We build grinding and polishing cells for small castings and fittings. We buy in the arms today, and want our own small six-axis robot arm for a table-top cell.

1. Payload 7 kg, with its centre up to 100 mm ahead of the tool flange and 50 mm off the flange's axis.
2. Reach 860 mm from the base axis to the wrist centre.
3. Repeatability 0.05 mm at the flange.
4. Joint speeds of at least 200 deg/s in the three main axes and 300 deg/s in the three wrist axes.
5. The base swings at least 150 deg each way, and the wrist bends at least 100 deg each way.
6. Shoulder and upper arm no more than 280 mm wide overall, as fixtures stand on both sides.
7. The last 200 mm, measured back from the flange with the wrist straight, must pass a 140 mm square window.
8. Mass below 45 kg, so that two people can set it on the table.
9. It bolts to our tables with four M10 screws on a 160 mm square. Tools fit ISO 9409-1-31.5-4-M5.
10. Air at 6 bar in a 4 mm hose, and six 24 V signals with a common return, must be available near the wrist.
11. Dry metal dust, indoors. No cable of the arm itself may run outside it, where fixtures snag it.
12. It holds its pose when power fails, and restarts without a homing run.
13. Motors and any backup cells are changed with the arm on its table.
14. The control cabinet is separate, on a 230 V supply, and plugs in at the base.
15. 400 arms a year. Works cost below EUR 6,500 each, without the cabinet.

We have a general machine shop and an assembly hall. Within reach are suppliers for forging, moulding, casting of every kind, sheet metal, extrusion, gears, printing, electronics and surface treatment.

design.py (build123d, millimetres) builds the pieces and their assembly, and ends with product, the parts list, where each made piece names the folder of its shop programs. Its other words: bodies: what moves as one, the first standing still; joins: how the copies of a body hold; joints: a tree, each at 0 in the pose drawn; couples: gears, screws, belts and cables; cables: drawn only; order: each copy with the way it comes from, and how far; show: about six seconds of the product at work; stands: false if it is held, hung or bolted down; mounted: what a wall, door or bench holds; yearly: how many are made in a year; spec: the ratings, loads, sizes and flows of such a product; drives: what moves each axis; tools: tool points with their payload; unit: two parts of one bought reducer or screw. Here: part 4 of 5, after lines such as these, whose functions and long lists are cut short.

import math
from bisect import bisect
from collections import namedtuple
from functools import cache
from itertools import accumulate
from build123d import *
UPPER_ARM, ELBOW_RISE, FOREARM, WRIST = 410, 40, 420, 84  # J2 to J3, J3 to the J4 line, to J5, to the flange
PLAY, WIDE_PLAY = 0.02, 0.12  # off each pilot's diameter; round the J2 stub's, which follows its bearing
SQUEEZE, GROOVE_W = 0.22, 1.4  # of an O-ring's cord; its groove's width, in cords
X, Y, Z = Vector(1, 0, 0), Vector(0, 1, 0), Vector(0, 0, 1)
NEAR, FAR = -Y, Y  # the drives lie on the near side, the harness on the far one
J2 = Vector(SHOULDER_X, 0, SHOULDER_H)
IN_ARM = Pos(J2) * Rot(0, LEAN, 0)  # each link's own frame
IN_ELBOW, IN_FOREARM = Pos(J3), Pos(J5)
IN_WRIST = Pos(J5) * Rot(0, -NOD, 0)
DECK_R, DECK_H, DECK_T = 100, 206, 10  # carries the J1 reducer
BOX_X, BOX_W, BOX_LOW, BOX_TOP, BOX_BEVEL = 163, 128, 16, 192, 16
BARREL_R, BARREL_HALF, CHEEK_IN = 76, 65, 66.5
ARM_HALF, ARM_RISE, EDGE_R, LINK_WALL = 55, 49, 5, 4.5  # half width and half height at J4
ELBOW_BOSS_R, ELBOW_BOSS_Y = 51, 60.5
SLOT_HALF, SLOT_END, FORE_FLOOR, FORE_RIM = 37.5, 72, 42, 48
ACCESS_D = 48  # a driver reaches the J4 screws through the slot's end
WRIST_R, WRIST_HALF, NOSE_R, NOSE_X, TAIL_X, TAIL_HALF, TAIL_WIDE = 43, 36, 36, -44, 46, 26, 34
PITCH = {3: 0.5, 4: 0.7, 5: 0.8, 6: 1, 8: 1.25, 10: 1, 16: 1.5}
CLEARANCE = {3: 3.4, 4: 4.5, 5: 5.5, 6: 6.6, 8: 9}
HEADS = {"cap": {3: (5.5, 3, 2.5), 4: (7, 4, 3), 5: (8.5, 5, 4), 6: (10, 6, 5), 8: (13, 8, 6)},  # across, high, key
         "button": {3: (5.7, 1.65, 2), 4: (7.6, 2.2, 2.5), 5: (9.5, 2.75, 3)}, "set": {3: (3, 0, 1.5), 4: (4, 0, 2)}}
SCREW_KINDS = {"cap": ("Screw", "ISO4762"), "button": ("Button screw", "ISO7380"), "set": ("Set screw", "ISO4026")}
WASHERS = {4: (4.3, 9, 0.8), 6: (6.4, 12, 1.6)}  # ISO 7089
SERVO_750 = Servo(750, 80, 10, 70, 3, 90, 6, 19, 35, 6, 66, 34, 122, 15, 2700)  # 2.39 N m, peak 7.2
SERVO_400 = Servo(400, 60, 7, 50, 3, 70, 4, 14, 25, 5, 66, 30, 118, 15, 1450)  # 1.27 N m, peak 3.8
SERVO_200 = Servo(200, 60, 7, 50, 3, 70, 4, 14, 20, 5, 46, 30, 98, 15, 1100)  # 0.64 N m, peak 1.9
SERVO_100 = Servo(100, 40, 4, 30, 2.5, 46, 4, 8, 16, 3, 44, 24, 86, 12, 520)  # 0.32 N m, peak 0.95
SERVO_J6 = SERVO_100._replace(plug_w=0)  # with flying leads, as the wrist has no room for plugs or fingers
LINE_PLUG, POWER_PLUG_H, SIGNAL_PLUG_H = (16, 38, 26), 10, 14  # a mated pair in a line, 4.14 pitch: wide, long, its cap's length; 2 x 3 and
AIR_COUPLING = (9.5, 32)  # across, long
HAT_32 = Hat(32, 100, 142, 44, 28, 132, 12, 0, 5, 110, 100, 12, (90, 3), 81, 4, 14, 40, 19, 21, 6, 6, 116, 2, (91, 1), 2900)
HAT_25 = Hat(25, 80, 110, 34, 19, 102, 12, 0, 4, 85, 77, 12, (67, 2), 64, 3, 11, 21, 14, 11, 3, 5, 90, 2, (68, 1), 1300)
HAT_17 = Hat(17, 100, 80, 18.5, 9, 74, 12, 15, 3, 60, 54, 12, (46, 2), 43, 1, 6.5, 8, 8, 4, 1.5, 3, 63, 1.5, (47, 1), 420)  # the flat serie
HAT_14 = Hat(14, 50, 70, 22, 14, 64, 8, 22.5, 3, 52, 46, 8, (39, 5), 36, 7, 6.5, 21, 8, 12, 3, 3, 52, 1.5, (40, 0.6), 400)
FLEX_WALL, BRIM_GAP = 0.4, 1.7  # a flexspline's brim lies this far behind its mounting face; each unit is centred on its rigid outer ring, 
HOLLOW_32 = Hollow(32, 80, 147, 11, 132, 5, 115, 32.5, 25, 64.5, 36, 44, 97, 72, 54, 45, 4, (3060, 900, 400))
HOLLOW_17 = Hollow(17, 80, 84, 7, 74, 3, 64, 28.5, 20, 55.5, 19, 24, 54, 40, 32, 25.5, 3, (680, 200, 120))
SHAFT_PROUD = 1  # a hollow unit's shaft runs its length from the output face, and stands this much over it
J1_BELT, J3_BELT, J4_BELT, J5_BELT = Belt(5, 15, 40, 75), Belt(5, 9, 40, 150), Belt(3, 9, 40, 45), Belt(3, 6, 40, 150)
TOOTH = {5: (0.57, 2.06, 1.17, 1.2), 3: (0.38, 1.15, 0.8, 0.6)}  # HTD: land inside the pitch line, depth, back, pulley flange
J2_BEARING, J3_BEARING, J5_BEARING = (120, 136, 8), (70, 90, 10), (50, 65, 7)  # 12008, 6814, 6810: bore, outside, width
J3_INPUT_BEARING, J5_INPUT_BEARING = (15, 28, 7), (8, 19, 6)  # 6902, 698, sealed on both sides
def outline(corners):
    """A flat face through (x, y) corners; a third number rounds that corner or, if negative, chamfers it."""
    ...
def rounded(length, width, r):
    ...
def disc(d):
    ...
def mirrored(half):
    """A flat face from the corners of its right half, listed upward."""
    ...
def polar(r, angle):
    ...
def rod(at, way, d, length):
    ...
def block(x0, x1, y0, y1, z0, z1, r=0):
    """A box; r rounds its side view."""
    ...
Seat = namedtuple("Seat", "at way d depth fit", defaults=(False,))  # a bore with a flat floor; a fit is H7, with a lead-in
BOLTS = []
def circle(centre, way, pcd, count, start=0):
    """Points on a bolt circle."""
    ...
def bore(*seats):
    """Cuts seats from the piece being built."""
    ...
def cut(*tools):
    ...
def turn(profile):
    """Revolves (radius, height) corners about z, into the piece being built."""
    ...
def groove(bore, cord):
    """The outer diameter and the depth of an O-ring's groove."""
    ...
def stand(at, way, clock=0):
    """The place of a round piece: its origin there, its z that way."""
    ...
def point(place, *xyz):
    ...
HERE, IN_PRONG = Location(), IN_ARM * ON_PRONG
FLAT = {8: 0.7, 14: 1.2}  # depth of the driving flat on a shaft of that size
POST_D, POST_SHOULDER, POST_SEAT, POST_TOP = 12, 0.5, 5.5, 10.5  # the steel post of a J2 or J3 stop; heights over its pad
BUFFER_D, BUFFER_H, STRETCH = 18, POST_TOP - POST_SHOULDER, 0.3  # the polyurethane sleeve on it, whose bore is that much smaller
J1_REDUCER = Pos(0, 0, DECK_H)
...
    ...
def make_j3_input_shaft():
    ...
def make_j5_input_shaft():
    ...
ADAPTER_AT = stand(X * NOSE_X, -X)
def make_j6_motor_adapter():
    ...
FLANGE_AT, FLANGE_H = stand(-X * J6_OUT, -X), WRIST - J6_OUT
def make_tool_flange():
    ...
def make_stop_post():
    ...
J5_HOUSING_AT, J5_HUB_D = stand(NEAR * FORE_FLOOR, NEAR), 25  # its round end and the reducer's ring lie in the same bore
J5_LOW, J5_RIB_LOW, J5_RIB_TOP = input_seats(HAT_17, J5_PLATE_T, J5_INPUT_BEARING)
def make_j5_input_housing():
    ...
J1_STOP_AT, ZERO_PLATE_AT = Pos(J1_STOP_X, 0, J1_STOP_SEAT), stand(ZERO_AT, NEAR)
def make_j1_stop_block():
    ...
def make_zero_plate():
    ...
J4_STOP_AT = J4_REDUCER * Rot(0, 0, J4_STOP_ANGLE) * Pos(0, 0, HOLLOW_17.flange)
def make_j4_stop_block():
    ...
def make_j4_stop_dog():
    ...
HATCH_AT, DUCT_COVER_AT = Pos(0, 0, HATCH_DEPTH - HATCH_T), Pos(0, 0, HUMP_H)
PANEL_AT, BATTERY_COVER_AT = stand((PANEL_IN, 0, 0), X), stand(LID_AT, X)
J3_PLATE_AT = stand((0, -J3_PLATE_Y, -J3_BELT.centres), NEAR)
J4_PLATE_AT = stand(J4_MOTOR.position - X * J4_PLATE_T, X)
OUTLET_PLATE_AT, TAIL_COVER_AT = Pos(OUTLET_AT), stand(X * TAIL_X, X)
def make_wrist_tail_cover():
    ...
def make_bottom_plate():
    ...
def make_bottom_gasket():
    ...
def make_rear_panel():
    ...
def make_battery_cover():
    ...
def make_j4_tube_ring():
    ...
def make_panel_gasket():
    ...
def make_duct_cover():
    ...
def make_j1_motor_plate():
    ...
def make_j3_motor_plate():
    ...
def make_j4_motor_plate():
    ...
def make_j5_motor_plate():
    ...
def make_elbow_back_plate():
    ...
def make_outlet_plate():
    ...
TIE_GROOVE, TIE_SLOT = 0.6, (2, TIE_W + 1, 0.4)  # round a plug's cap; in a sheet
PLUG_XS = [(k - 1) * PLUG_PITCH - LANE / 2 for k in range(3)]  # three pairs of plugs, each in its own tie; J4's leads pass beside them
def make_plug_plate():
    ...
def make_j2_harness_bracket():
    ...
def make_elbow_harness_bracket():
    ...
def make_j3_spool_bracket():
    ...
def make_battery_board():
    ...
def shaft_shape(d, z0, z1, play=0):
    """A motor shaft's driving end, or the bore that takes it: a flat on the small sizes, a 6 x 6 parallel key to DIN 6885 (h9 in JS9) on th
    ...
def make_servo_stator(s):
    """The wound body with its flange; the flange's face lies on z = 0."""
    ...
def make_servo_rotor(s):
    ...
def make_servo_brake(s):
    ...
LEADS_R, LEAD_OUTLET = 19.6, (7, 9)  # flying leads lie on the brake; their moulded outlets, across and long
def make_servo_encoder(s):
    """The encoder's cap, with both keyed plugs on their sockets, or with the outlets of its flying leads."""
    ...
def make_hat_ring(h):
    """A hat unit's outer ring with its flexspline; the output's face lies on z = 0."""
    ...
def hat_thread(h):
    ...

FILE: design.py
def make_hat_output(h):
    """Its circular spline, on the inner ring of the crossed roller bearing."""
    with BuildPart() as output:
        r, mouth, step = h.teeth_d / 2, h.recess[0] / 2, h.recess[1]
        inner, (wide, deep) = h.out_oring[0] / 2, groove(*h.out_oring)
        seal = [(inner, 0), (inner, deep), (wide / 2, deep), (wide / 2, 0)]
        turn([(r + 0.2, step), (mouth, step), (mouth, 0), *seal, (fit(h.out), 0, C), (fit(h.out), h.length - 2.9), (r + 0.2, h.length - 2.9)])
        cut(*(rod(p, Z, h.m, hat_thread(h)) for p in circle((0, 0, 0), Z, h.out_pcd, h.out_count, h.start)))
        if h is HAT_17:
            cut(rod(Y * h.out_pcd / 2, Z, J6_DOWEL[0], J6_DOWEL[1] - J5_OUT_DOWEL_IN + 1))
    return output.part


def make_hat_cam(h):
    """Its wave generator, whose hub is drawn onto the shaft's end."""
    with BuildPart() as cam:
        r, hub, top, floor = h.teeth_d / 2 - FLEX_WALL - 0.1, h.bore / 2 + (6 if h is HAT_32 else 2 if h is HAT_25 else 1.2), h.cam_z + h.cam_w, h.shaft_end - h.web
        neck = [(hub + 5, top), (hub + 5, h.hub_top - 1), (hub, h.hub_top - 1)] if h.hub_top - top > 3 else [(hub, top)]
        head = HEADS["cap"][h.end_m][0] / 2 + 1
        turn([(head, h.cam_z), (r, h.cam_z, C), (r, top, C), *neck, (hub, h.hub_top), (CLEARANCE[h.end_m] / 2, h.hub_top), (CLEARANCE[h.end_m] / 2, floor), (head, floor)])
        cut(shaft_shape(h.bore, h.shaft_end, h.hub_top + 1, PLAY))
        bore(Seat(Z * h.hub_top, Z, h.bore, 0.6, True))
    return cam.part


def make_hollow_housing(h):
    """A closed, hollow unit: its flange seats on z = 0."""
    with BuildPart() as housing:
        turn([(h.shaft / 2 + 0.45, -h.depth), (fit(h.body), -h.depth, -0.8), (fit(h.body), 0), (h.od / 2, 0), (h.od / 2, h.flange), (h.body / 2, h.flange),
              (h.body / 2, h.out_z - 4, -0.8), (h.out / 2 + 0.45, h.out_z - 4), (h.out / 2 + 0.45, 2), (h.shaft / 2 + 0.45, 2)])
        with Locations((0, 0, h.flange)):
            with PolarLocations(h.pcd / 2, 12):
                Hole(CLEARANCE[h.m] / 2, h.flange)
    return housing.part


def make_hollow_output(h):
    with BuildPart() as output:
        turn([(h.shaft / 2 + 0.45, 2.3), (fit(h.out), 2.3), (fit(h.out), h.out_z, C), (h.shaft / 2 + 0.45, h.out_z)])
        with Locations((0, 0, h.out_z)):
            with PolarLocations(h.out_pcd / 2, 12):
                Hole(h.m / 2, 1.5 * h.m + 0.5)
    return output.part


def make_hollow_input(h):
    with BuildPart() as shaft:
        low = h.out_z - h.length
        turn([(h.bore / 2, low), (fit(h.in_d), low, -0.3), (fit(h.in_d), -h.depth - 0.4), (h.shaft / 2, -h.depth - 0.4), (h.shaft / 2, h.out_z + SHAFT_PROUD, C), (h.bore / 2, h.out_z + SHAFT_PROUD)])
        cut(*(rod(p, Z, h.in_m, 5.5) for p in circle(Z * low, Z, h.in_pcd, 6)))
    return shaft.part


def pitch_r(belt):
    return belt.teeth * belt.pitch / (2 * math.pi)


def pulley_width(belt):
    return belt.width + 0.6 + 2 * TOOTH[belt.pitch][3]


def toothed(belt, middle, flanged=True):
    """A pulley's rim, about that height, added to the piece being built."""
    (land, depth, _, flange), r, width = TOOTH[belt.pitch], pitch_r(belt), pulley_width(belt)
    tooth = [(r - land - sunk * (depth + 0.15), (k + 0.5 + u) * 2 * math.pi / belt.teeth) for k in range(belt.teeth) for u, sunk in ((-0.36, 0), (-0.24, 1), (0.24, 1), (0.36, 0))]
    extrude(Pos(0, 0, middle - width / 2) * Face(Wire.make_polygon([(a * math.cos(t), a * math.sin(t)) for a, t in tooth])), amount=width, dir=Z)
    if flanged:
        add([rod(Z * (middle + way * width / 2), -way * Z, 2 * r + 0.6 * belt.pitch, flange) for way in (-1, 1)])

def make_motor_pulley(belt, middle, hub, shaft, end, web=0, m=5, sets=()):
    """A pulley whose web is drawn onto a shaft's end, or one with set screws; hub: its diameter, and where it starts and ends."""
    with BuildPart() as pulley:
        toothed(belt, middle)
        add(rod(Z * hub[1], Z, hub[0], hub[2] - hub[1]))
        cut(shaft_shape(shaft, hub[1] - 5, end if web else end + 5, PLAY), *(rod(t["from"], t["to"] - t["from"], t["d"], (t["to"] - t["from"]).length + 1) for t in sets))
        bore(Seat(Z * hub[1], -Z, shaft, 0.6, True))
        if web:
            cut(rod(Z * (end - 1), Z, CLEARANCE[m], web + 2), rod(Z * (end + web), Z, HEADS["button"][m][0] + 1.5, 20))
    return pulley.part


def set_threads(m, z, inside, outside, *angles):
    """The radial threads of a pulley's set screws."""
    return [{"male": False, "d": m, "pitch": PITCH[m], "from": polar(inside, a) + Z * z, "to": polar(outside, a) + Z * z} for a in angles]


J1_SET_THREADS = set_threads(4, J1_SET_Z, SERVO_750.shaft / 2 - 1, J1_HUB_D / 2, 90)
J5_SET_THREADS = set_threads(3, J5_SET_Z, SERVO_100.shaft / 2 - 2, pitch_r(J5_BELT), *(angle for _, angle in J5_SETS))


def make_hollow_pulley(belt, h, middle, web):
    """A pulley on a hollow unit's input end, in that unit's coordinates. It has no flanges, so the belt slides on."""
    with BuildPart() as pulley:
        low = h.out_z - h.length
        toothed(belt, middle, flanged=False)
        cut(rod(Z * low, Z, h.in_d, 20), rod(Z * (low - web), -Z, h.in_d, 20), rod(Z * (low + 1), -Z, h.bore, 20), *(rod(p, -Z, CLEARANCE[h.in_m], web) for p in circle(Z * low, Z, h.in_pcd, 6)))
    return pulley.part


def belt_teeth(belt):
    return round(2 * belt.centres / belt.pitch) + belt.teeth


def make_belt(belt):
    """An endless toothed belt round pulleys at the origin and on x."""
    (land, depth, back, _), r, c = TOOTH[belt.pitch], pitch_r(belt), belt.centres

    def along(s, h):
        lower, s = divmod(s, c + math.pi * r)
        x, y = (s, r + h) if s < c else (c + (r + h) * math.sin((s - c) / r), (r + h) * math.cos((s - c) / r))
        return (c - x, -y) if lower else (x, y)

    with BuildPart() as loop:
        with BuildSketch():
            with Locations((c / 2, 0)):
                SlotCenterToCenter(c, 2 * (r + back))
            Polygon(*[along((k + 0.5 + u) * belt.pitch, -land - sunk * depth) for k in range(belt_teeth(belt)) for u, sunk in ((-0.33, 0), (-0.19, 1), (0.19, 1), (0.33, 0))][::-1], align=None, mode=Mode.SUBTRACT)
        extrude(amount=belt.width / 2, both=True)
    return loop.part


def make_bearing_ring(sizes, outer):
    """A ball bearing's inner ring with its raceway, or its outer ring with the seals and the row of balls."""
    inside, outside, width = sizes
    split_r = (inside + 0.325 * (outside - inside)) / 2
    a, b = (split_r + 0.2, outside / 2) if outer else (inside / 2, split_r)
    with BuildPart() as ring:
        turn([(a, 0, -0.3 * (not outer)), (b, 0, -0.3 * outer), (b, width, -0.3 * outer), (a, width, -0.3 * (not outer))])
        with Locations((0, 0, width / 2)):
            Torus((inside + outside) / 4, 0.14 * (outside - inside) + (0 if outer else 0.02), mode=Mode.ADD if outer else Mode.SUBTRACT)
    return ring.part


def make_o_ring(bore, cord):
    with BuildPart() as ring:
        Torus((bore + cord) / 2, cord / 2)
    return ring.part


def make_screw(head, m, length):
    across, high, key = HEADS[head][m]
    crown = [(across / 2, high, -0.09 * m), (0, high)] if head == "cap" else [(across / 2, 0.15 * high), (0.44 * across, 0.5 * high), (0.27 * across, high), (0, high)]
    with BuildPart() as screw:
        turn([(0, -length), (m / 2, -length, -0.12 * m), *([(m / 2, 0, -0.1 * m), (0, 0)] if head == "set" else [(m / 2, 0), (across / 2, 0), *crown])])
        with BuildSketch(Plane.XY.offset(high)):
            RegularPolygon(key / 2, 6, major_radius=False)
        extrude(amount=-0.55 * (high or m), mode=Mode.SUBTRACT)
    return screw.part


def make_ring(inside, outside, t):
    """A washer, a spacer or a sealing ring."""
    return turned([(inside / 2, 0), (outside / 2, 0), (outside / 2, t), (inside / 2, t)])


def make_dowel(d, length):
    return turned([(0, 0), (d / 2, 0, -d / 10), (d / 2, length, -d / 10), (0, length)])


def make_screw_plug(m, length, across, key):
    with BuildPart() as plug:
        turn([(0, -length), (m / 2, -length, -1), (m / 2, 0), (across / 2, 0), (across / 2, 3, C), (0, 3)])
        with BuildSketch(Plane.XY.offset(3)):
            RegularPolygon(key / 2, 6, major_radius=False)
        extrude(amount=0.5 - key, mode=Mode.SUBTRACT)
    return plug.part


SOCKET_DEPTH, USER_TAIL, AIR_TAIL, PORT_PLUG = 15, 14, 15, (10, 8, 14, 5)


def make_robot_socket():
    """The heavy-duty bulkhead housing with its insert and two latches; it seats on z = 0."""
    width, length = SOCKET_CUTOUT
    with BuildPart() as socket:
        with BuildSketch():
            RectangleRounded(width + 9, length + 28, 4)
            with GridLocations(*SOCKET_HOLES, 2, 2):
                Circle(CLEARANCE[4] / 2, mode=Mode.SUBTRACT)
        extrude(amount=4)
        extrude(rounded(width + 8, length + 7, 4), amount=26)
        extrude(Pos(0, 0, 26) * rounded(width, length - 1, 3), amount=-14, mode=Mode.SUBTRACT)
        extrude(rounded(width - 1, length - 8, 3), amount=-SOCKET_DEPTH)
        extrude(rounded(width - 7, length - 20, 2), amount=24)
        with Locations(*[(x * (width / 2 + 5), y * 28, 18) for x in (-1, 1) for y in (-1, 1)]):
            Box(3, 20, 12)
    return socket.part


def make_user_socket():
    return turned([(0, -USER_TAIL), (6, -USER_TAIL), (6, -10), (8, -10), (8, 0), (9.5, 0), (9.5, 2.5), (7.5, 2.5), (7.5, 7, C), (6, 7), (6, 1), (4.2, 1), (4.2, 6), (0, 6)])


def make_air_union():
    with BuildPart() as union:
        turn([(2, -AIR_TAIL), (4.4, -AIR_TAIL), (4.4, -8), (5, -8), (5, 0), (2.5, 0), (2.5, -4), (2, -4)])
        with BuildSketch():
            RegularPolygon(6, 6, major_radius=False)
            Circle(2.5, mode=Mode.SUBTRACT)
        extrude(amount=2)
    return union.part


def make_standoff(flats, length, m, stud, thread):
    with BuildPart() as standoff:
        with BuildSketch():
            RegularPolygon(flats / 2, 6, major_radius=False)
        extrude(amount=length)
        add(rod((0, 0, 0), -Z, m, stud))
        cut(rod(Z * length, -Z, m, thread))
    return standoff.part


def make_cell():
    return turned([(0, -CELL_L / 2), (CELL_D / 2, -CELL_L / 2, 0.8), (CELL_D / 2, CELL_L / 2, 0.8), (0, CELL_L / 2)])


def make_clip(width, height, liner=LINER, ears=(1,), m=4):
    """A lined clip, screwed shut, with its loop over the origin: a P-clip with one ear, or a two-part saddle clamp with two."""
    wall, reach = CLIP_T + liner, CLIP_ARM + liner + width / 2
    with BuildPart() as clip:
        with BuildSketch(Plane.XZ):
            for way in ears:
                add(outline([(0, 0), (way * (reach + CLIP_W / 2), 0), (way * (reach + CLIP_W / 2), 2 * CLIP_T), (0, 2 * CLIP_T)]))
            with Locations((0, wall + height / 2)):
                for more, mode in ((wall, Mode.ADD), (0, Mode.SUBTRACT)):
                    add(rounded(width + 2 * more, height + 2 * more, 1.5 + more) if width != height else disc(width + 2 * more), mode=mode)
        extrude(amount=CLIP_W / 2, both=True)
        cut(*(rod((way * reach, 0, -1), Z, CLEARANCE[m], 4) for way in ears))
    return clip.part


def make_earth_tag():
    """A crimp ring terminal: its screw at the origin, its barrel toward y."""
    with BuildPart() as tag:
        with BuildSketch():
            Circle(4)
            Rectangle(3.5, 10, align=(Align.CENTER, Align.MIN))
            Circle(2.15, mode=Mode.SUBTRACT)
        extrude(amount=TAG_T)
        add(rod((0, TAG_L, 2.5), -Y, 5, 9))
    return tag.part


def make_access_plug():
    """A blind rubber grommet: its head lies on z = 0."""
    r = ACCESS_D / 2
    return turned([(0, 2), (r + 3, 2, 1.5), (r + 3, 0), (r + 0.6, 0), (r + 0.6, -LINK_WALL), (r + 1.6, -LINK_WALL), (r - 1, -LINK_WALL - 3), (r - 3, -LINK_WALL - 3), (r - 3, 0), (0, 0)])


def tie_seat(height, length):
    """A moulded body with a groove round it, in which a tie holds it."""
    width, _, cap = LINE_PLUG
    with BuildPart() as body:
        with BuildSketch(Plane.XY.offset(cap / 2)):
            RectangleRounded(width, height, 1)
        extrude(amount=length / 2, both=True)
        with BuildSketch(Plane.XY.offset(cap / 2)):
            Rectangle(width, height)
            RectangleRounded(width - 2 * TIE_GROOVE, height - 2 * TIE_GROOVE, 1, mode=Mode.SUBTRACT)
        extrude(amount=TIE_W / 2 + 0.05, both=True, mode=Mode.SUBTRACT)
    return body.part


def make_line_plug(height):
    """Cap and latching plug, mated, on crimped contacts; the line runs along z."""
    width, length, cap = LINE_PLUG
    with BuildPart() as pair:
        add(tie_seat(height, cap))
        extrude(rounded(width - 3, height - 1.4, 1), amount=length)
        add(block(0, width / 2, -2, 2, cap, length - 4))
    return pair.part


def make_air_coupling():
    """A push-in union with a mounting block round its middle; the hose runs along z."""
    d, length = AIR_COUPLING
    with BuildPart() as union:
        turn([(0, 0), (d / 2 - 1, 0), (d / 2 - 1, 2), (d / 2, 2, C), (d / 2, length - 2, C), (d / 2 - 1, length - 2), (d / 2 - 1, length), (0, length)])
        add(tie_seat(POWER_PLUG_H, 12))
        cut(rod((0, 0, 0), Z, LANE, length))
    return union.part


WRIST_TIE_X = 19.5


def make_tie(inside):
    """A cable tie round that outline, with its head toward y."""
    top = inside.bounding_box().max.Y
    with BuildPart() as tie:
        extrude(Face(inside.outer_wire().offset_2d(TIE_T), [inside.outer_wire()]), amount=TIE_W / 2, both=True)
        add(block(-4, 4, top + TIE_T / 2, top + 5, -3, 3))
    return tie.part


def make_slot_tie(width, height):
    """Through two slots in a sheet, whose face lies on y = 0, and round the lines or plugs on it."""
    return make_tie(mirrored([(width / 2, -SHEET_T), (width / 2, height, 1)]))


def make_spool_tie():
    """Through the spool's two holes and round the lines on it; its head lies inside, out of the coil's way."""
    half, inside = PRONG_CLAMP[1] / 2, math.sqrt((SPOOL_D / 2 - SPOOL_WALL) ** 2 - (TIE_W / 2) ** 2)
    return make_tie(mirrored([(half, -SPOOL_D / 2 - RIBBON_H, 1), (half, -inside)]))


def make_stub_tie():
    """Round the spool and, opposite its head, the lines that run along it."""
    r, over, half = SPOOL_D / 2, SPOOL_D / 2 + RIBBON_H, math.degrees(PRONG_CLAMP[1] / 2 / SPOOL_LINES_R)
    (a, b), (c, d) = ([polar(radius, way * angle - 90) for way in (1, -1)] for radius, angle in ((r, half + math.degrees(math.acos(r / over))), (over, -half)))
    return make_tie(Face(Wire([Edge.make_three_point_arc(a, (0, r), b), Edge.make_line(b, c), Edge.make_three_point_arc(c, (0, -over), d), Edge.make_line(d, a)])))


def make_motor_tie():
    """Round the J5 motor and the two plugs that lie on it."""
    flat_r, half = SERVO_100.frame / 2, LINE_PLUG[0] / 2 - TIE_GROOVE - 0.3
    return make_tie(mirrored([(half, TIE_GROOVE - flat_r - POWER_PLUG_H, 1), (flat_r, -7), (flat_r, 7), (half, flat_r + SIGNAL_PLUG_H - TIE_GROOVE, 1)]))


def make_wrist_tie():
    """Round the J6 motor's brake and, toward y, the two leads."""
    r = SERVO_100.frame / 2 - 2
    a, b = polar(r, 40), polar(r, 140)
    return make_tie(Face(Wire([Edge.make_three_point_arc(b, (0, -r), a), *Wire.make_polygon([a, (5.2, LEADS_R + 1.6), (-5.2, LEADS_R + 1.6), b], close=False).edges()])))


# ================================================================ places in the product
def world(frame, way):
    return point(frame, *way) - frame.position


def screw_name(joint):
    return f"{SCREW_KINDS[joint.head][0]} M{joint.m}x{joint.length}"


def screw_places(name):
    lift = lambda joint: WASHERS[joint.m][2] if joint.washer else 0
    return [j.frame * stand(p + j.way * lift(j), j.way) for j in BOLTS if screw_name(j) == name for p in j.points]


def washer_places(m):
    return [j.frame * stand(p, j.way) for j in BOLTS if j.washer and j.m == m for p in j.points]


def copies_of(joint, washers=False):
    """The names of a joint's screws, or of their washers."""
    name = lambda j: (j.washer and f"Washer M{j.m}") if washers else screw_name(j)
    earlier = BOLTS[:next(k for k, j in enumerate(BOLTS) if j is joint)]
    first = sum(len(j.points) for j in earlier if name(j) == name(joint))
    return [f"{name(joint)}-{first + k + 1}" for k in range(len(joint.points))] if name(joint) else []


SERVOS = {"J1": (SERVO_750, J1_MOTOR, 1), "J2": (SERVO_750, IN_ARM * J2_MOTOR, 2), "J3": (SERVO_400, IN_PRONG * J3_MOTOR, 1),
          "J4": (SERVO_200, IN_ELBOW * J4_MOTOR, 1), "J5": (SERVO_100, IN_FOREARM * J5_MOTOR, 1), "J6": (SERVO_J6, IN_WRIST * J6_MOTOR, 1)}
HATS = {"J2": (HAT_32, IN_ARM * J2_REDUCER), "J3": (HAT_25, IN_PRONG * J3_REDUCER), "J5": (HAT_17, IN_FOREARM * J5_REDUCER), "J6": (HAT_14, IN_WRIST * J6_REDUCER)}
J3_INPUT, J5_INPUT = IN_PRONG * J3_HOUSING_AT, IN_FOREARM * J5_HOUSING_AT
IDLE = {"J2": IN_ARM * stand(FAR * BARREL_HALF, NEAR), "J3": IN_ELBOW * stand(FAR * ELBOW_BOSS_Y, NEAR), "J5": IN_WRIST * stand(FAR * WRIST_HALF, NEAR)}
STOPS = [*(IN_ARM * place for place in J2_STOPS), *(IN_ELBOW * place for place in ELBOW_STOPS)]
J3_MIDDLE, J5_MIDDLE, J4_MIDDLE = 0.8 + pulley_width(J3_BELT) / 2, 0.3 + pulley_width(J5_BELT) / 2, J4_PLATE_X + J4_PLATE_T - J4_BELT_X


def p_clip_at(place, opening, liner=LINER):
    """The place of a P-clip whose screw stands on that place."""
    return place * Pos(-CLIP_ARM - liner - opening[0] / 2, 0, 0)


def bracket_ties(place, b):
    return [place * Location(Plane((0, way * TIE_PITCH / 2, b.lines_at), x_dir=Z, z_dir=Y)) for way in (-1, 1)]


def stacked(column, upper):
    """Where a line enters its plug on the plug plate, in the prongs' frame: air and power lie under the signals."""
    rise = POWER_PLUG_H + SIGNAL_PLUG_H / 2 if upper else POWER_PLUG_H / 2
    return PLUG_PLATE_AT.position + Vector(PLUG_XS[column], SHEET_T + rise, -LINE_PLUG[2] / 2)


def j6_plug(encoder):
    """Where a line enters a plug of the J6 motor, in the forearm's frame."""
    return Vector(J5_BELT.centres, J6_PLUGS_Y, (SERVO_100.frame + SIGNAL_PLUG_H if encoder else -SERVO_100.frame - POWER_PLUG_H) / 2)


def motors(servo):
    return [place for s, place, _ in SERVOS.values() if s is servo]


def sunk(cord):
    """How far an O-ring's middle lies in its groove."""
    return (1 - SQUEEZE) * cord / 2


def back_o_ring(axis):
    h, place = HATS[axis]
    return place * Pos(0, 0, h.length - sunk(h.cord)) * make_o_ring(h.oring, h.cord)


def output_o_ring(axis):
    h, place = HATS[axis]
    return place * Pos(0, 0, sunk(h.out_oring[1])) * make_o_ring(*h.out_oring)


def pilot_o_ring(axis):
    s, place, _ = SERVOS[axis]
    return place * Pos(0, 0, sunk(PILOT_CORD)) * make_o_ring(s.pilot, PILOT_CORD)


if __name__ == "__main__":
    screws = {name: make_screw(j.head, j.m, j.length) for name, j in {screw_name(j): j for j in BOLTS}.items()}
    stators, rotors, brakes, encoders = ({s: make(s) for s in (SERVO_750, SERVO_400, SERVO_200, SERVO_100, SERVO_J6)} for make in (make_servo_stator, make_servo_rotor, make_servo_brake, make_servo_encoder))
    inner, outer = ({b: make_bearing_ring(b, which) for b in (J2_BEARING, J3_BEARING, J5_BEARING, J3_INPUT_BEARING, J5_INPUT_BEARING)} for which in (False, True))
    elbow_cover, stop_post, buffer = make_elbow_cover(), make_stop_post(), make_ring(POST_D - STRETCH, BUFFER_D, BUFFER_H)
    cable_tie, elbow_tie = (make_slot_tie(b.lines_w, RIBBON_H) for b in (J2_BRACKET, ELBOW_BRACKET))
    plug_tie, clamp_post = make_slot_tie(LINE_PLUG[0] - 2 * TIE_GROOVE, POWER_PLUG_H + SIGNAL_PLUG_H - TIE_GROOVE), make_standoff(*CLAMP_POST)
    power_plug, signal_plug = make_line_plug(POWER_PLUG_H), make_line_plug(SIGNAL_PLUG_H)
    standoff, cell = make_standoff(5.5, STANDOFF_H, 3, PANEL_T, STANDOFF_H - 0.8), make_cell()
    user_socket, air_union, cell_clip = make_user_socket(), make_air_union(), make_clip(CELL_D, CELL_D, 0)

    j1_pulley = make_motor_pulley(J1_BELT, J1_BELT_Z - J1_PLATE_Z, (J1_HUB_D, J1_PLATE_T + 1, SERVO_750.shaft_l), SERVO_750.shaft, SERVO_750.shaft_l, sets=J1_SET_THREADS)
    j3_pulley = make_motor_pulley(J3_BELT, J3_MIDDLE, (18, 0, 2), SERVO_400.shaft, J3_PULLEY_BORE, 2)
    j4_pulley = make_motor_pulley(J4_BELT, J4_MIDDLE, (22, J4_PLATE_T + 1, SERVO_200.shaft_l + 2), SERVO_200.shaft, SERVO_200.shaft_l, 2)
    j5_pulley = make_motor_pulley(J5_BELT, J5_MIDDLE, (10.4, 0, 2), SERVO_100.shaft, J5_PULLEY_BORE, sets=J5_SET_THREADS)
    washers, earth_tag, j6_dowel = {m: make_ring(*sizes) for m, sizes in WASHERS.items()}, make_earth_tag(), make_dowel(*J6_DOWEL)
    gasket_washer = make_ring(*GASKET_WASHER)
    assembly = Compound(children=[
        HERE * make_base(),  # Base-1
        HATCH_AT * make_bottom_plate(),  # Bottom plate-1
        HATCH_AT * Pos(0, 0, HATCH_T + (GASKET_T - FOAM_T) / 2) * make_bottom_gasket(),  # Bottom gasket-1
        PANEL_AT * make_rear_panel(),  # Rear panel-1
        PANEL_AT * Pos(0, 0, -(GASKET_T + FOAM_T) / 2) * make_panel_gasket(),  # Panel gasket-1
        *[stand((BOX_X, p.Y, p.Z), X) * gasket_washer for p in PANEL_BOLTS.points],  # Gasket washer
        BATTERY_COVER_AT * make_battery_cover(),  # Battery cover-1
        stand(SOCKET_AT, X) * make_robot_socket(),  # Robot socket-1
        *[place * user_socket for place in (stand(USER_AT, X), IN_FOREARM * Pos(OUTLET_USER))],  # User socket
        *[place * air_union for place in (stand(AIR_AT, X), IN_FOREARM * Pos(OUTLET_AIR))],  # Air union
        *[stand(p, -X) * standoff for p in STANDOFFS],  # Standoff
        *[place * earth_tag for place in (stand(EARTH_AT, -X, -90), stand(TURRET_EARTH_AT, FAR))],  # Earth tag
        BOARD_AT * make_battery_board(),  # Battery board-1
        *[stand(p, Y) * cell for p in CELLS],  # Backup cell
        *[p_clip_at(stand(p + X * 2 * CLIP_T, -X, -90), (CELL_D, CELL_D), 0) * cell_clip for p in CELL_BOLTS.points],  # Cell clip
        stand(CLIP_POST_AT, -Z) * make_standoff(*CLIP_POST),  # Clip post-1
        p_clip_at(stand(BASE_CLIP_AT, -Z, -90), HARNESS_CLIP) * make_clip(*HARNESS_CLIP, m=BASE_CLIP_BOLT.m),  # Harness clip-1
        *[stand(p, FAR) * clamp_post for p in (*CLAMP_POSTS, *(point(IN_PRONG, *p) for p in PRONG_POSTS))],  # Clamp post
        TURRET_CLAMP_AT * make_clip(*TURRET_CLAMP, ears=(-1, 1)),  # Turret clamp-1
        IN_ARM * J2_BRACKET_AT * make_j2_harness_bracket(),  # J2 harness bracket-1
        *[place * cable_tie for place in bracket_ties(IN_ARM * J2_BRACKET_AT, J2_BRACKET)],  # Cable tie
        IN_PRONG * PLUG_PLATE_AT * make_plug_plate(),  # Plug plate-1
        IN_PRONG * Pos(stacked(0, False)) * make_air_coupling(),  # Air coupling-1
        *[place * power_plug for place in (*(IN_PRONG * Pos(stacked(k, False)) for k in (1, 2)), IN_FOREARM * stand(j6_plug(False), FAR))],  # Power plug
        *[place * signal_plug for place in (*(IN_PRONG * Pos(stacked(k, True)) for k in (0, 1, 2)), IN_FOREARM * stand(j6_plug(True), FAR))],  # Signal plug
        *[IN_PRONG * Pos(PLUG_PLATE_AT.position + Vector(x, SHEET_T, 0)) * plug_tie for x in PLUG_XS],  # Plug tie
        IN_PRONG * PRONG_CLAMP_AT * make_clip(*PRONG_CLAMP, ears=(-1, 1)),  # Prong clamp-1
        IN_ELBOW * ELBOW_BRACKET_AT * make_elbow_harness_bracket(),  # Elbow harness bracket-1
        *[place * elbow_tie for place in bracket_ties(IN_ELBOW * ELBOW_BRACKET_AT, ELBOW_BRACKET)],  # Elbow tie
        IN_ELBOW * SPOOL_BRACKET_AT * make_j3_spool_bracket(),  # J3 spool bracket-1
        IN_ELBOW * SPOOL_AT * make_j3_cable_spool(),  # J3 cable spool-1
        IN_ELBOW * SPOOL_TIE_AT * stand((0, 0, 0), -X) * make_spool_tie(),  # Spool tie-1
        IN_ELBOW * stand(FAR * STUB_TIE_Y, FAR) * make_stub_tie(),  # Stub tie-1
        IN_FOREARM * stand((J5_BELT.centres, J6_TIE_Y, 0), NEAR) * make_motor_tie(),  # Motor tie-1
        IN_WRIST * stand(X * WRIST_TIE_X, X, -90) * make_wrist_tie(),  # Wrist tie-1
        IN_FOREARM * p_clip_at(stand(FORE_CLIP_AT, FAR, 90), FORE_CLIP) * make_clip(*FORE_CLIP),  # Forearm clip-1
        IN_FOREARM * p_clip_at(stand(LEAD_CLIP_AT, FAR, -90), LEAD_CLIP) * make_clip(*LEAD_CLIP),  # Lead clip-1
        J1_STOP_AT * make_j1_stop_block(),  # J1 stop block-1
        Pos(J1_PEG_R, 0, J1_STOP_SEAT + J1_STOP[2]) * make_ring(POST_D - STRETCH, *J1_BUFFER),  # J1 buffer-1
        J1_MOTOR * make_j1_motor_plate(),  # J1 motor plate-1
        J1_MOTOR * j1_pulley,  # J1 motor pulley-1
        Pos(0, 0, J1_BELT_Z) * make_belt(J1_BELT),  # J1 belt-1
        J1_REDUCER * make_hollow_pulley(J1_BELT, HOLLOW_32, J1_BELT_Z - DECK_H, 6),  # J1 input pulley-1
        J1_REDUCER * make_hollow_housing(HOLLOW_32),  # J1 reducer housing-1
        J1_REDUCER * make_hollow_output(HOLLOW_32),  # J1 reducer output-1
        J1_REDUCER * make_hollow_input(HOLLOW_32),  # J1 reducer input-1
        HERE * make_turret(),  # Turret-1
        J1_TUBE_AT * make_j1_cable_tube(),  # J1 cable tube-1
        DUCT_COVER_AT * make_duct_cover(),  # Duct cover-1
        ZERO_PLATE_AT * make_zero_plate(),  # Zero plate-1
        HUB_AT * make_shoulder_hub(),  # Shoulder hub-1
        HUB_AT * Pos(0, 0, HUB_ORING_Z) * make_o_ring(2 * (HUB_GROOVE[0] + sunk(HUB_ORING[1])) - HUB_ORING[1], HUB_ORING[1]),  # Hub O-ring-1
        HUB_AT * Pos(0, 0, HUB_FLOOR) * make_ring(*PLUG_RING),  # Plug ring-1
        HUB_AT * Pos(0, 0, HUB_FLOOR + PLUG_RING[2]) * make_screw_plug(PLUG_M, PLUG_L, 21, 8),  # Grease plug-1
        CAP_AT * make_shoulder_cap(),  # Shoulder cap-1
        HERE * make_shoulder_cover(),  # Shoulder cover-1
        J2_STUB_AT * make_j2_stub(),  # J2 stub-1
        IDLE["J2"] * inner[J2_BEARING],  # J2 idle bearing inner ring-1
        IDLE["J2"] * outer[J2_BEARING],  # J2 idle bearing outer ring-1
        Pos(J2) * J2_REDUCER * make_hat_output(HAT_32),  # J2 reducer output-1
        HATS["J2"][1] * make_hat_ring(HAT_32),  # J2 reducer flexspline-1
        HATS["J2"][1] * make_hat_cam(HAT_32),  # J2 reducer wave generator-1
        back_o_ring("J2"),  # J2 O-ring-1
        output_o_ring("J2"),  # J2 output O-ring-1
        pilot_o_ring("J2"),  # J2 motor O-ring-1
        IN_ARM * make_upper_arm(),  # Upper arm-1
        *[place * stop_post for place in STOPS],  # Stop post
        *[place * Pos(0, 0, POST_SHOULDER) * buffer for place in STOPS],  # Stop buffer
        *[IN_PRONG * place * elbow_cover for place in ELBOW_COVERS],  # Elbow cover
        IN_PRONG * J3_PLATE_AT * make_j3_motor_plate(),  # J3 motor plate-1
        *[IN_PRONG * place * j3_pulley for place in J3_PULLEYS],  # J3 pulley
        IN_PRONG * stand(NEAR * (J3_PULLEY_Y + J3_MIDDLE), NEAR, -90) * make_belt(J3_BELT),  # J3 belt-1
        J3_INPUT * make_j3_input_housing(),  # J3 input housing-1
        J3_INPUT * make_j3_input_shaft(),  # J3 input shaft-1
        *[J3_INPUT * Pos(0, 0, z) * inner[J3_INPUT_BEARING] for z in (J3_LOW, J3_RIB_TOP)],  # J3 input bearing inner ring
        *[J3_INPUT * Pos(0, 0, z) * outer[J3_INPUT_BEARING] for z in (J3_LOW, J3_RIB_TOP)],  # J3 input bearing outer ring
        HATS["J3"][1] * make_hat_ring(HAT_25),  # J3 reducer flexspline-1
        HATS["J3"][1] * make_hat_cam(HAT_25),  # J3 reducer wave generator-1
        IN_ELBOW * J3_REDUCER * make_hat_output(HAT_25),  # J3 reducer output-1
        back_o_ring("J3"),  # J3 O-ring-1
        output_o_ring("J3"),  # J3 output O-ring-1
        IN_PRONG * J3_STUB_AT * make_j3_stub(),  # J3 stub-1
        IDLE["J3"] * inner[J3_BEARING],  # J3 idle bearing inner ring-1
        IDLE["J3"] * outer[J3_BEARING],  # J3 idle bearing outer ring-1
        IN_ELBOW * make_elbow_housing(),  # Elbow housing-1
        IN_ELBOW * BACK * make_elbow_back_plate(),  # Elbow back plate-1
        IN_ELBOW * J4_STOP_AT * make_j4_stop_block(),  # J4 stop block-1
        IN_ELBOW * J4_PLATE_AT * make_j4_motor_plate(),  # J4 motor plate-1
        IN_ELBOW * J4_MOTOR * j4_pulley,  # J4 motor pulley-1
        IN_ELBOW * stand((J4_BELT_X, 0, ELBOW_RISE), X, -90) * make_belt(J4_BELT),  # J4 belt-1
        IN_ELBOW * J4_REDUCER * make_hollow_pulley(J4_BELT, HOLLOW_17, J4_SEAT - J4_BELT_X, 3),  # J4 input pulley-1
        IN_ELBOW * J4_REDUCER * make_hollow_housing(HOLLOW_17),  # J4 reducer housing-1
        IN_ELBOW * J4_REDUCER * make_hollow_output(HOLLOW_17),  # J4 reducer output-1
        IN_ELBOW * J4_REDUCER * make_hollow_input(HOLLOW_17),  # J4 reducer input-1
        IN_FOREARM * J4_TUBE_AT * make_j4_cable_tube(),  # J4 cable tube-1
        IN_FOREARM * J4_RING_AT * make_j4_tube_ring(),  # J4 tube ring-1
        IN_FOREARM * make_forearm(),  # Forearm-1
        IN_FOREARM * J4_DOG_AT * make_j4_stop_dog(),  # J4 stop dog-1
        IN_FOREARM * stand(NEAR * FORE_RIM, NEAR) * make_belt_cover(),  # Belt cover-1
        IN_FOREARM * stand(FAR * FORE_RIM, FAR) * make_cable_cover(),  # Cable cover-1
        IN_FOREARM * stand(X * TIP + NEAR * FORE_RIM, FAR) * make_ring(*SPACER),  # Spacer-1
        IN_FOREARM * stand(X * TIP + FAR * FORE_RIM, NEAR) * make_ring(*SHORT_SPACER),  # Short spacer-1
        IN_FOREARM * stand(X * SLOT_END, -X) * make_access_plug(),  # Access plug-1
        IN_FOREARM * OUTLET_PLATE_AT * make_outlet_plate(),  # Outlet plate-1
        IN_FOREARM * Pos(OUTLET_SPARE) * make_screw_plug(*PORT_PLUG),  # Port plug-1
        IN_FOREARM * J5_MOTOR * make_j5_motor_plate(),  # J5 motor plate-1
        *[IN_FOREARM * place * j5_pulley for place in J5_PULLEYS],  # J5 pulley
        IN_FOREARM * stand(NEAR * (J5_PULLEY_Y + J5_MIDDLE), NEAR) * make_belt(J5_BELT),  # J5 belt-1
        J5_INPUT * make_j5_input_housing(),  # J5 input housing-1
        IN_FOREARM * stand(J5_DOWEL_AT, FAR) * make_dowel(*J5_DOWEL),  # J5 dowel-1
        J5_INPUT * make_j5_input_shaft(),  # J5 input shaft-1
        *[J5_INPUT * Pos(0, 0, z) * inner[J5_INPUT_BEARING] for z in (J5_LOW, J5_RIB_TOP)],  # J5 input bearing inner ring
        *[J5_INPUT * Pos(0, 0, z) * outer[J5_INPUT_BEARING] for z in (J5_LOW, J5_RIB_TOP)],  # J5 input bearing outer ring
        HATS["J5"][1] * make_hat_ring(HAT_17),  # J5 reducer flexspline-1
        HATS["J5"][1] * make_hat_cam(HAT_17),  # J5 reducer wave generator-1
        IN_WRIST * J5_REDUCER * make_hat_output(HAT_17),  # J5 reducer output-1
        back_o_ring("J5"),  # J5 O-ring-1
        output_o_ring("J5"),  # J5 output O-ring-1
        IN_FOREARM * J5_STUB_AT * make_j5_stub(),  # J5 stub-1
        IDLE["J5"] * inner[J5_BEARING],  # J5 idle bearing inner ring-1
        IDLE["J5"] * outer[J5_BEARING],  # J5 idle bearing outer ring-1
        IN_WRIST * make_wrist_body(),  # Wrist body-1
        IN_WRIST * TAIL_COVER_AT * make_wrist_tail_cover(),  # Wrist tail cover-1
        *[IN_WRIST * place * j6_dowel for place in (*(stand(p + X * J6_DOWEL_IN, -X) for p in J6_DOWELS), stand(J5_OUT_DOWEL_AT + FAR * J5_OUT_DOWEL_IN, NEAR))],  # J6 dowel
        IN_WRIST * ADAPTER_AT * make_j6_motor_adapter(),  # J6 motor adapter-1
        HATS["J6"][1] * make_hat_ring(HAT_14),  # J6 reducer flexspline-1
        HATS["J6"][1] * make_hat_cam(HAT_14),  # J6 reducer wave generator-1
        HATS["J6"][1] * make_hat_output(HAT_14),  # J6 reducer output-1
        back_o_ring("J6"),  # J6 O-ring-1
        output_o_ring("J6"),  # J6 output O-ring-1
        pilot_o_ring("J6"),  # J6 motor O-ring-1
        IN_WRIST * FLANGE_AT * make_tool_flange(),  # Tool flange-1
        *[place * stators[SERVO_750] for place in motors(SERVO_750)],  # Motor 750 W stator
        *[place * rotors[SERVO_750] for place in motors(SERVO_750)],  # Motor 750 W rotor
        *[place * brakes[SERVO_750] for place in motors(SERVO_750)],  # Motor 750 W brake
        *[place * encoders[SERVO_750] for place in motors(SERVO_750)],  # Motor 750 W encoder
        *[place * stators[SERVO_400] for place in motors(SERVO_400)],  # Motor 400 W stator
        *[place * rotors[SERVO_400] for place in motors(SERVO_400)],  # Motor 400 W rotor
        *[place * brakes[SERVO_400] for place in motors(SERVO_400)],  # Motor 400 W brake
        *[place * encoders[SERVO_400] for place in motors(SERVO_400)],  # Motor 400 W encoder
        *[place * stators[SERVO_200] for place in motors(SERVO_200)],  # Motor 200 W stator
        *[place * rotors[SERVO_200] for place in motors(SERVO_200)],  # Motor 200 W rotor
        *[place * brakes[SERVO_200] for place in motors(SERVO_200)],  # Motor 200 W brake
        *[place * encoders[SERVO_200] for place in motors(SERVO_200)],  # Motor 200 W encoder
        *[place * stators[SERVO_100] for place in motors(SERVO_100)],  # Motor 100 W stator
        *[place * rotors[SERVO_100] for place in motors(SERVO_100)],  # Motor 100 W rotor
        *[place * brakes[SERVO_100] for place in motors(SERVO_100)],  # Motor 100 W brake
        *[place * encoders[SERVO_100] for place in motors(SERVO_100)],  # Motor 100 W encoder
        *[place * stators[SERVO_J6] for place in motors(SERVO_J6)],  # Wrist motor stator
        *[place * rotors[SERVO_J6] for place in motors(SERVO_J6)],  # Wrist motor rotor
        *[place * brakes[SERVO_J6] for place in motors(SERVO_J6)],  # Wrist motor brake
        *[place * encoders[SERVO_J6] for place in motors(SERVO_J6)],  # Wrist motor encoder
        *[place * washers[4] for place in washer_places(4)],  # Washer M4
        *[place * washers[6] for place in washer_places(6)],  # Washer M6
        *[place * screws["Screw M3x6"] for place in screw_places("Screw M3x6")],  # Screw M3x6
        *[place * screws["Screw M3x8"] for place in screw_places("Screw M3x8")],  # Screw M3x8
        *[place * screws["Screw M3x10"] for place in screw_places("Screw M3x10")],  # Screw M3x10
        *[place * screws["Screw M3x12"] for place in screw_places("Screw M3x12")],  # Screw M3x12
        *[place * screws["Screw M3x14"] for place in screw_places("Screw M3x14")],  # Screw M3x14
        *[place * screws["Screw M3x18"] for place in screw_places("Screw M3x18")],  # Screw M3x18
        *[place * screws["Screw M3x20"] for place in screw_places("Screw M3x20")],  # Screw M3x20
        *[place * screws["Screw M4x6"] for place in screw_places("Screw M4x6")],  # Screw M4x6
        *[place * screws["Screw M4x8"] for place in screw_places("Screw M4x8")],  # Screw M4x8
        *[place * screws["Screw M4x10"] for place in screw_places("Screw M4x10")],  # Screw M4x10
        *[place * screws["Screw M4x12"] for place in screw_places("Screw M4x12")],  # Screw M4x12
        *[place * screws["Screw M4x14"] for place in screw_places("Screw M4x14")],  # Screw M4x14
        *[place * screws["Screw M4x16"] for place in screw_places("Screw M4x16")],  # Screw M4x16
        *[place * screws["Screw M4x30"] for place in screw_places("Screw M4x30")],  # Screw M4x30
        *[place * screws["Screw M5x14"] for place in screw_places("Screw M5x14")],  # Screw M5x14
        *[place * screws["Screw M5x20"] for place in screw_places("Screw M5x20")],  # Screw M5x20
        *[place * screws["Screw M5x25"] for place in screw_places("Screw M5x25")],  # Screw M5x25
        *[place * screws["Screw M5x30"] for place in screw_places("Screw M5x30")],  # Screw M5x30
        *[place * screws["Screw M5x40"] for place in screw_places("Screw M5x40")],  # Screw M5x40
        *[place * screws["Screw M6x16"] for place in screw_places("Screw M6x16")],  # Screw M6x16
        *[place * screws["Screw M6x20"] for place in screw_places("Screw M6x20")],  # Screw M6x20
        *[place * screws["Screw M8x20"] for place in screw_places("Screw M8x20")],  # Screw M8x20
        *[place * screws["Button screw M3x6"] for place in screw_places("Button screw M3x6")],  # Button screw M3x6
        *[place * screws["Button screw M3x8"] for place in screw_places("Button screw M3x8")],  # Button screw M3x8
        *[place * screws["Button screw M3x10"] for place in screw_places("Button screw M3x10")],  # Button screw M3x10
        *[place * screws["Button screw M4x5"] for place in screw_places("Button screw M4x5")],  # Button screw M4x5
        *[place * screws["Button screw M4x6"] for place in screw_places("Button screw M4x6")],  # Button screw M4x6
        *[place * screws["Button screw M4x8"] for place in screw_places("Button screw M4x8")],  # Button screw M4x8
        *[place * screws["Button screw M4x12"] for place in screw_places("Button screw M4x12")],  # Button screw M4x12
        *[place * screws["Button screw M5x10"] for place in screw_places("Button screw M5x10")],  # Button screw M5x10
        *[place * screws["Set screw M3x8"] for place in screw_places("Set screw M3x8")],  # Set screw M3x8
        *[place * screws["Set screw M4x5"] for place in screw_places("Set screw M4x5")],  # Set screw M4x5
    ])


# ================================================================ the product
def made(material, finish, *names):
    return {name: {"folder": name.lower().replace(" ", "_"), "material": material, "finish": finish} for name in names}


def bought(name, material, finish, grams, threads=None, **more):
    return {"bought": name, "material": material, "finish": finish, "grams": round(grams, 1), **({"threads": threads} if threads else {}), **more}


def threads(points, way, m, depth, male=False):
    return [{"male": male, "d": m, "pitch": PITCH[m], "from": Vector(p), "to": Vector(p) + way * depth} for p in points]

def o_ring(bore, cord):
    return {"bought": f"ORING {bore}x{cord}", "material": "rubber NBR"}


def servo_name(s):
    return f"Motor {s.watts} W" if s.plug_w else "Wrist motor"


def servo_pieces(s):
    short, leads = servo_name(s), "two angled plugs" if s.plug_w else "two flying leads of 300"
    name = (f"AC servo motor {s.watts} W 230 V 3000 rpm (6000 at most), {s.frame} frame, with 24 V spring brake, 17 bit multi-turn encoder, {leads}, shaft seal, "
            f"and a tapped shaft end to order, {s.shaft} x {s.shaft_l} with {'flat' if s.shaft in FLAT else 'key'}")
    return {f"{short} stator": bought(name, "steel", "black paint", 0.55 * s.grams), f"{short} brake": bought(name, "steel", "grey steel", 0.2 * s.grams),
            f"{short} rotor": bought(name, "steel", "bright steel", 0.2 * s.grams, threads([Z * s.shaft_l], -Z, s.end_m, 2 * s.end_m + 1)),
            f"{short} encoder": bought(name, "PBT-GF30", "dark red plastic", 0.05 * s.grams)}


def hat_pieces(axis, torque, kind="hat unit", more=""):
    h = HATS[axis][0]
    name, finish = f"strain wave reducer, {kind} {h.size} with crossed roller bearing and lip seal{more}, {h.ratio} to 1, {torque} N m", "blackened steel" if axis == "J6" else "grey steel"
    return {f"{axis} reducer flexspline": bought(name, "alloy steel", finish, 0.5 * h.grams, h is HAT_17 and threads(circle(Z * h.length, Z, h.pcd, h.count, h.start), -Z, h.m, h.ring)),
            f"{axis} reducer output": bought(name, "bearing steel", finish, 0.35 * h.grams, threads(circle((0, 0, 0), Z, h.out_pcd, h.out_count, h.start), Z, h.m, hat_thread(h))),
            f"{axis} reducer wave generator": bought(name, "bearing steel", "bright steel", 0.15 * h.grams),
            f"{axis} O-ring": o_ring(h.oring, h.cord), f"{axis} output O-ring": o_ring(*h.out_oring)}


def hollow_pieces(axis, h, torque):
    name = f"hollow-shaft strain wave reducer, size {h.size}, with crossed roller bearing, seals and output pilot, {h.ratio} to 1, {torque} N m"
    return {f"{axis} reducer housing": bought(name, "alloy steel", "grey steel", h.grams[0]),
            f"{axis} reducer output": bought(name, "bearing steel", "bright steel", h.grams[1], threads(circle(Z * h.out_z, Z, h.out_pcd, 12), -Z, h.m, 1.5 * h.m + 0.5)),
            f"{axis} reducer input": bought(name, "alloy steel", "bright steel", h.grams[2], threads(circle(Z * (h.out_z - h.length), Z, h.in_pcd, 6), Z, h.in_m, 5.5))}


def belt_pieces(axis, belt, grams, pulleys):
    kind = f"HTD {belt.pitch}M"
    return {f"{axis} belt": bought(f"timing belt {kind}, {belt.width} wide, endless, {belt_teeth(belt) * belt.pitch} long", "rubber", "black rubber", grams, flexible=True),
            **{f"{axis} {name}": bought(f"timing pulley {kind}, {belt.teeth} teeth, {belt.width} mm belt, {kind_of_bore}", "aluminium 6061", "aluminium", *more) for name, kind_of_bore, *more in pulleys}}


def idle_pieces(axis, number, sizes, grams):
    name = f"thin section ball bearing {number}-2RS, {sizes[0]} x {sizes[1]} x {sizes[2]}"
    return {f"{axis} idle bearing {ring} ring": bought(name, "bearing steel", "ground steel", share * grams) for ring, share in (("inner", 0.35), ("outer", 0.65))}


WHITE, BLACK = "white paint", "black paint"
PIECES = {
    **made("aluminium A356", BLACK, "Base"),
    **made("aluminium A356", WHITE, "Turret", "Shoulder cover", "Upper arm", "Elbow cover", "Elbow housing", "Forearm", "Wrist body"),
    **made("aluminium 6061-T6", WHITE, "Shoulder cap", "Belt cover", "Cable cover", "Zero plate"),
    **made("aluminium 5052-H32", WHITE, "Duct cover", "Elbow back plate", "Outlet plate", "Wrist tail cover"),
    **made("aluminium 5052-H32", "aluminium", "Rear panel", "Battery cover"),
    **made("aluminium 6061-T6", "aluminium", "Shoulder hub", "J2 stub", "J3 stub", "J5 stub", "J3 input housing"),
    **made("steel C45", "blackened steel", "Tool flange", "J6 motor adapter", "J1 stop block", "J4 stop block", "J4 stop dog", "J5 input housing"),
    **made("steel C45", "zinc steel", "Stop post"),
    **made("steel C45", "bright steel", "J3 input shaft", "J5 input shaft"),
    **made("mild steel S235", "zinc steel", "Bottom plate", "J1 motor plate", "J3 motor plate", "J4 motor plate", "J5 motor plate", "J4 tube ring",
           "J2 harness bracket", "Elbow harness bracket", "Plug plate"),
    **made("acetal (POM)", "white plastic", "J1 cable tube", "J4 cable tube"),
    **made("foam", "black rubber", "Bottom gasket", "Panel gasket"),
    **made("FR4", "green", "Battery board"),
    **made("aluminium 6061-T6", "aluminium", "J3 cable spool"), **made("mild steel S235", "zinc steel", "J3 spool bracket"),
    **servo_pieces(SERVO_750), **servo_pieces(SERVO_400), **servo_pieces(SERVO_200), **servo_pieces(SERVO_100), **servo_pieces(SERVO_J6),
    **hollow_pieces("J1", HOLLOW_32, 118), **hat_pieces("J2", 178, more=", Oldham hub"), **hat_pieces("J3", 82, more=", Oldham hub"), **hollow_pieces("J4", HOLLOW_17, 22),
    **hat_pieces("J5", 16, "flat hat unit", ", pin hole in the output"), **hat_pieces("J6", 7),
    **belt_pieces("J1", J1_BELT, 20, [("motor pulley", "bore 19 with keyway and set screw thread", 140, J1_SET_THREADS), ("input pulley", "no flanges, hollow, 6 holes on 45", 42)]),
    **belt_pieces("J3", J3_BELT, 17, [("pulley", "bore 14 with flat", 90)]),
    **belt_pieces("J4", J4_BELT, 4, [("motor pulley", "bore 14 with flat", 32), ("input pulley", "no flanges, hollow, 6 holes on 25.5", 11)]),
    **belt_pieces("J5", J5_BELT, 6, [("pulley", "bore 8 with flat, two set screw threads", 21, J5_SET_THREADS)]),
    **idle_pieces("J2", 12008, J2_BEARING, 140), **idle_pieces("J3", 6814, J3_BEARING, 135), **idle_pieces("J5", 6810, J5_BEARING, 52),
    **{f"{axis} input bearing {ring} ring": {"bought": f"BEARING {number}"} for axis, number in (("J3", 6902), ("J5", 698)) for ring in ("inner", "outer")},
    **{name: {"bought": f"ISO2338 {d}x{length}"} for name, (d, length) in (("J5 dowel", J5_DOWEL), ("J6 dowel", J6_DOWEL))},
    **{f"{axis} motor O-ring": o_ring(SERVOS[axis][0].pilot, PILOT_CORD) for axis in ("J2", "J6")},
    "Hub O-ring": o_ring(*HUB_ORING),
    "Grease plug": bought("screw plug DIN908 M16x1.5, steel, hexagon socket 8", "mild steel S235", "zinc steel", 22.3, threads([(0, 0, 0)], -Z, PLUG_M, PLUG_L, True)),
    "Port plug": bought("screw plug DIN908 M10x1, steel, hexagon socket 5", "mild steel S235", "zinc steel", 7.5, threads([(0, 0, 0)], -Z, *PORT_PLUG[:2], True)),
    "Plug ring": bought("flat sealing ring DIN 7603 16 x 20 x 1.5, copper, for M16", "copper", "copper", 1.4),
    "Gasket washer": {"bought": "ISO7089 M5"},
    **{name: bought(f"hexagon standoff M{m} x {length}, male and female", "steel", "zinc steel", grams, threads([(0, 0, 0)], -Z, m, stud, True) + threads([Z * length], -Z, m, hole))
       for name, (_, length, m, stud, hole), grams in (("Clip post", CLIP_POST, 76), ("Clamp post", CLAMP_POST, 3.9))},
    **{name: bought(f"cable tie {TIE_W} x {length}, heat-stabilised nylon, 220 N", "pa66", "black plastic", length / 150, flexible=True)
       for name, length in (("Cable tie", 120), ("Elbow tie", 120), ("Spool tie", 120), ("Stub tie", 200), ("Plug tie", 200), ("Motor tie", 200), ("Wrist tie", 200))},
    "Power plug": bought("in-line connector, keyed plug and cap, 6 crimp contacts at 4.14 pitch, 600 V 7 A", "pa66", "white plastic", 6),
    "Signal plug": bought("in-line connector, keyed plug and cap, 9 gold-plated crimp contacts at 4.14 pitch, one for the screen", "pa66", "white plastic", 8),
    "Air coupling": bought("straight push-in union with mounting block for 4 mm hose, 10 bar", "PBT-GF30", "black plastic", 3.5),
    **{name: bought(f"polyurethane buffer sleeve {d} x {POST_D} x {h}, 92 Shore A", "TPU", finish, grams)
       for name, (d, h), finish, grams in (("J1 buffer", J1_BUFFER, "black rubber", 5.8), ("Stop buffer", (BUFFER_D, BUFFER_H), "white rubber", 1.6))},
    "Robot socket": bought("heavy-duty connector, bulkhead housing 16 B with 72 contacts and earth, 250 V 10 A", "aluminium", "grey paint", 240),
    "User socket": bought("circular connector M12 A, 8 pins, panel, 30 V 2 A", "brass", "nickel", 16, threads([(0, 0, 0)], -Z, 16, 10, True)),
    "Air union": bought("bulkhead union M10 x 1, M5 port to 4 mm push-in, 10 bar", "brass", "nickel", 8, threads([(0, 0, 0)], -Z, 10, 8, True)),
    "Standoff": bought(f"hexagon standoff M3 x {STANDOFF_H}, male and female", "brass", "brass", 1.3, threads([(0, 0, 0)], -Z, 3, PANEL_T, True) + threads([Z * STANDOFF_H], -Z, 3, STANDOFF_H - 0.8)),
    **{name: bought("spacer sleeve {} x {} x {:g}".format(*sizes), "aluminium", "aluminium", 0.2) for name, sizes in (("Spacer", SPACER), ("Short spacer", SHORT_SPACER))},
    "Backup cell": bought("primary lithium cell ER14250 3.6 V 1.2 Ah with fuse, lead and plug", "steel", "blue plastic", 11),
    "Earth tag": bought("earth ring terminal M4 for 1.5 mm2, crimped", "copper", "tin", 0.9),
    "Access plug": bought(f"blind grommet for a {ACCESS_D} mm hole, {LINK_WALL} mm wall", "rubber NBR", "white rubber", 9),
    "Cell clip": bought(f"P-clip {CELL_D} mm, rubber-lined steel, M4", "steel", "zinc steel", 4),
    **{name: bought(f"flat {kind}, shutting to {width} x {height} mm, steel with {LINER} mm rubber lining, M{screws.m}", "steel", "zinc steel", grams) for name, kind, (width, height), screws, grams in (
        ("Harness clip", "P-clip", HARNESS_CLIP, BASE_CLIP_BOLT, 8), ("Forearm clip", "P-clip", FORE_CLIP, FORE_CLIP_BOLT, 6), ("Lead clip", "P-clip", LEAD_CLIP, LEAD_CLIP_BOLT, 4),
        ("Turret clamp", "two-screw cable clip", TURRET_CLAMP, TURRET_CLAMP_BOLTS, 10), ("Prong clamp", "two-screw cable clip", PRONG_CLAMP, PRONG_CLAMP_BOLTS, 8))},
    **{f"Washer M{m}": {"bought": f"ISO7089 M{m}"} for m in WASHERS},
    **{screw_name(j): {"bought": f"{SCREW_KINDS[j.head][1]} M{j.m}x{j.length}", "finish": "blackened steel"} for j in BOLTS},
}


def one(*names):
    return [name if name[-2] == "-" else f"{name}-1" for name in names]


def motor(axis, *parts):
    s, _, number = SERVOS[axis]
    return [f"{servo_name(s)} {part}-{number}" for part in parts or ("stator", "rotor", "brake", "encoder")]


def motor_case(axis):
    return motor(axis, "stator", "brake", "encoder")


def rings(name, number=1):
    return [f"{name} bearing inner ring-{number}", f"{name} bearing outer ring-{number}"]


def stop(*numbers):
    return [f"Stop {part}-{k}" for part in ("post", "buffer") for k in numbers]


PLUG_STACK = one("Air coupling", "Power plug", "Power plug-2", "Signal plug", "Signal plug-2", "Signal plug-3")
J6_PLUGS = ["Power plug-3", "Signal plug-4"]
BODIES = {
    "base": one("Base"),
    "turret": one("Turret", "J1 reducer output", "J1 cable tube", "Duct cover", "Zero plate", "Shoulder hub", "Shoulder cap", "Shoulder cover", "J2 stub", "J2 idle bearing inner ring",
                  "J2 reducer output", "J2 output O-ring", "Hub O-ring", "Plug ring", "Grease plug", "Clamp post", "Clamp post-2", "Turret clamp", "Earth tag-2"),
    "upper arm": one("Upper arm", "J2 reducer flexspline", "J2 O-ring", "J2 motor O-ring", "J2 harness bracket", "Cable tie", "Cable tie-2", "J2 idle bearing outer ring", "Elbow cover", "Elbow cover-2", "J3 motor plate", "J3 belt",
                     "J3 input housing", "J3 input bearing outer ring", "J3 input bearing outer ring-2", "J3 reducer flexspline", "J3 O-ring", "J3 stub", "J3 idle bearing inner ring", "Prong clamp",
                     "Clamp post-3", "Clamp post-4", "Plug plate", *PLUG_STACK, "Plug tie", "Plug tie-2", "Plug tie-3", *stop(1, 2, 3, 4), *motor_case("J2"), *motor_case("J3")),
    "elbow": one("Elbow housing", "J3 reducer output", "J3 output O-ring", "J3 idle bearing outer ring", "Elbow back plate", *stop(5, 6), "J4 stop block", "J4 motor plate", "J4 belt", "J4 reducer housing",
                 "Elbow harness bracket", "Elbow tie", "Elbow tie-2", "J3 spool bracket", "J3 cable spool", "Spool tie", "Stub tie", *motor_case("J4")),
    "forearm": one("Forearm", "J4 stop dog", "J4 reducer output", "J4 cable tube", "J4 tube ring", "Forearm clip", "Lead clip", *J6_PLUGS, "Motor tie", "J5 dowel",
                   "Belt cover", "Cable cover", "Spacer", "Short spacer", "Access plug", "Outlet plate", "User socket-2", "Air union-2", "Port plug", "J5 motor plate", "J5 belt",
                   "J5 input housing", "J5 input bearing outer ring", "J5 input bearing outer ring-2", "J5 reducer flexspline", "J5 O-ring", "J5 stub", "J5 idle bearing inner ring", *motor_case("J5")),
    "wrist": one("Wrist body", "J5 reducer output", "J5 output O-ring", "J6 dowel", "J6 dowel-2", "J6 dowel-3", "J6 motor O-ring", "Wrist tail cover", "Wrist tie",
                 "J5 idle bearing outer ring", "J6 motor adapter", "J6 reducer flexspline", "J6 O-ring", *motor_case("J6")),
    "flange": one("Tool flange", "J6 reducer output", "J6 output O-ring"),
    "J1 motor": one(*motor("J1", "rotor"), "J1 motor pulley"),
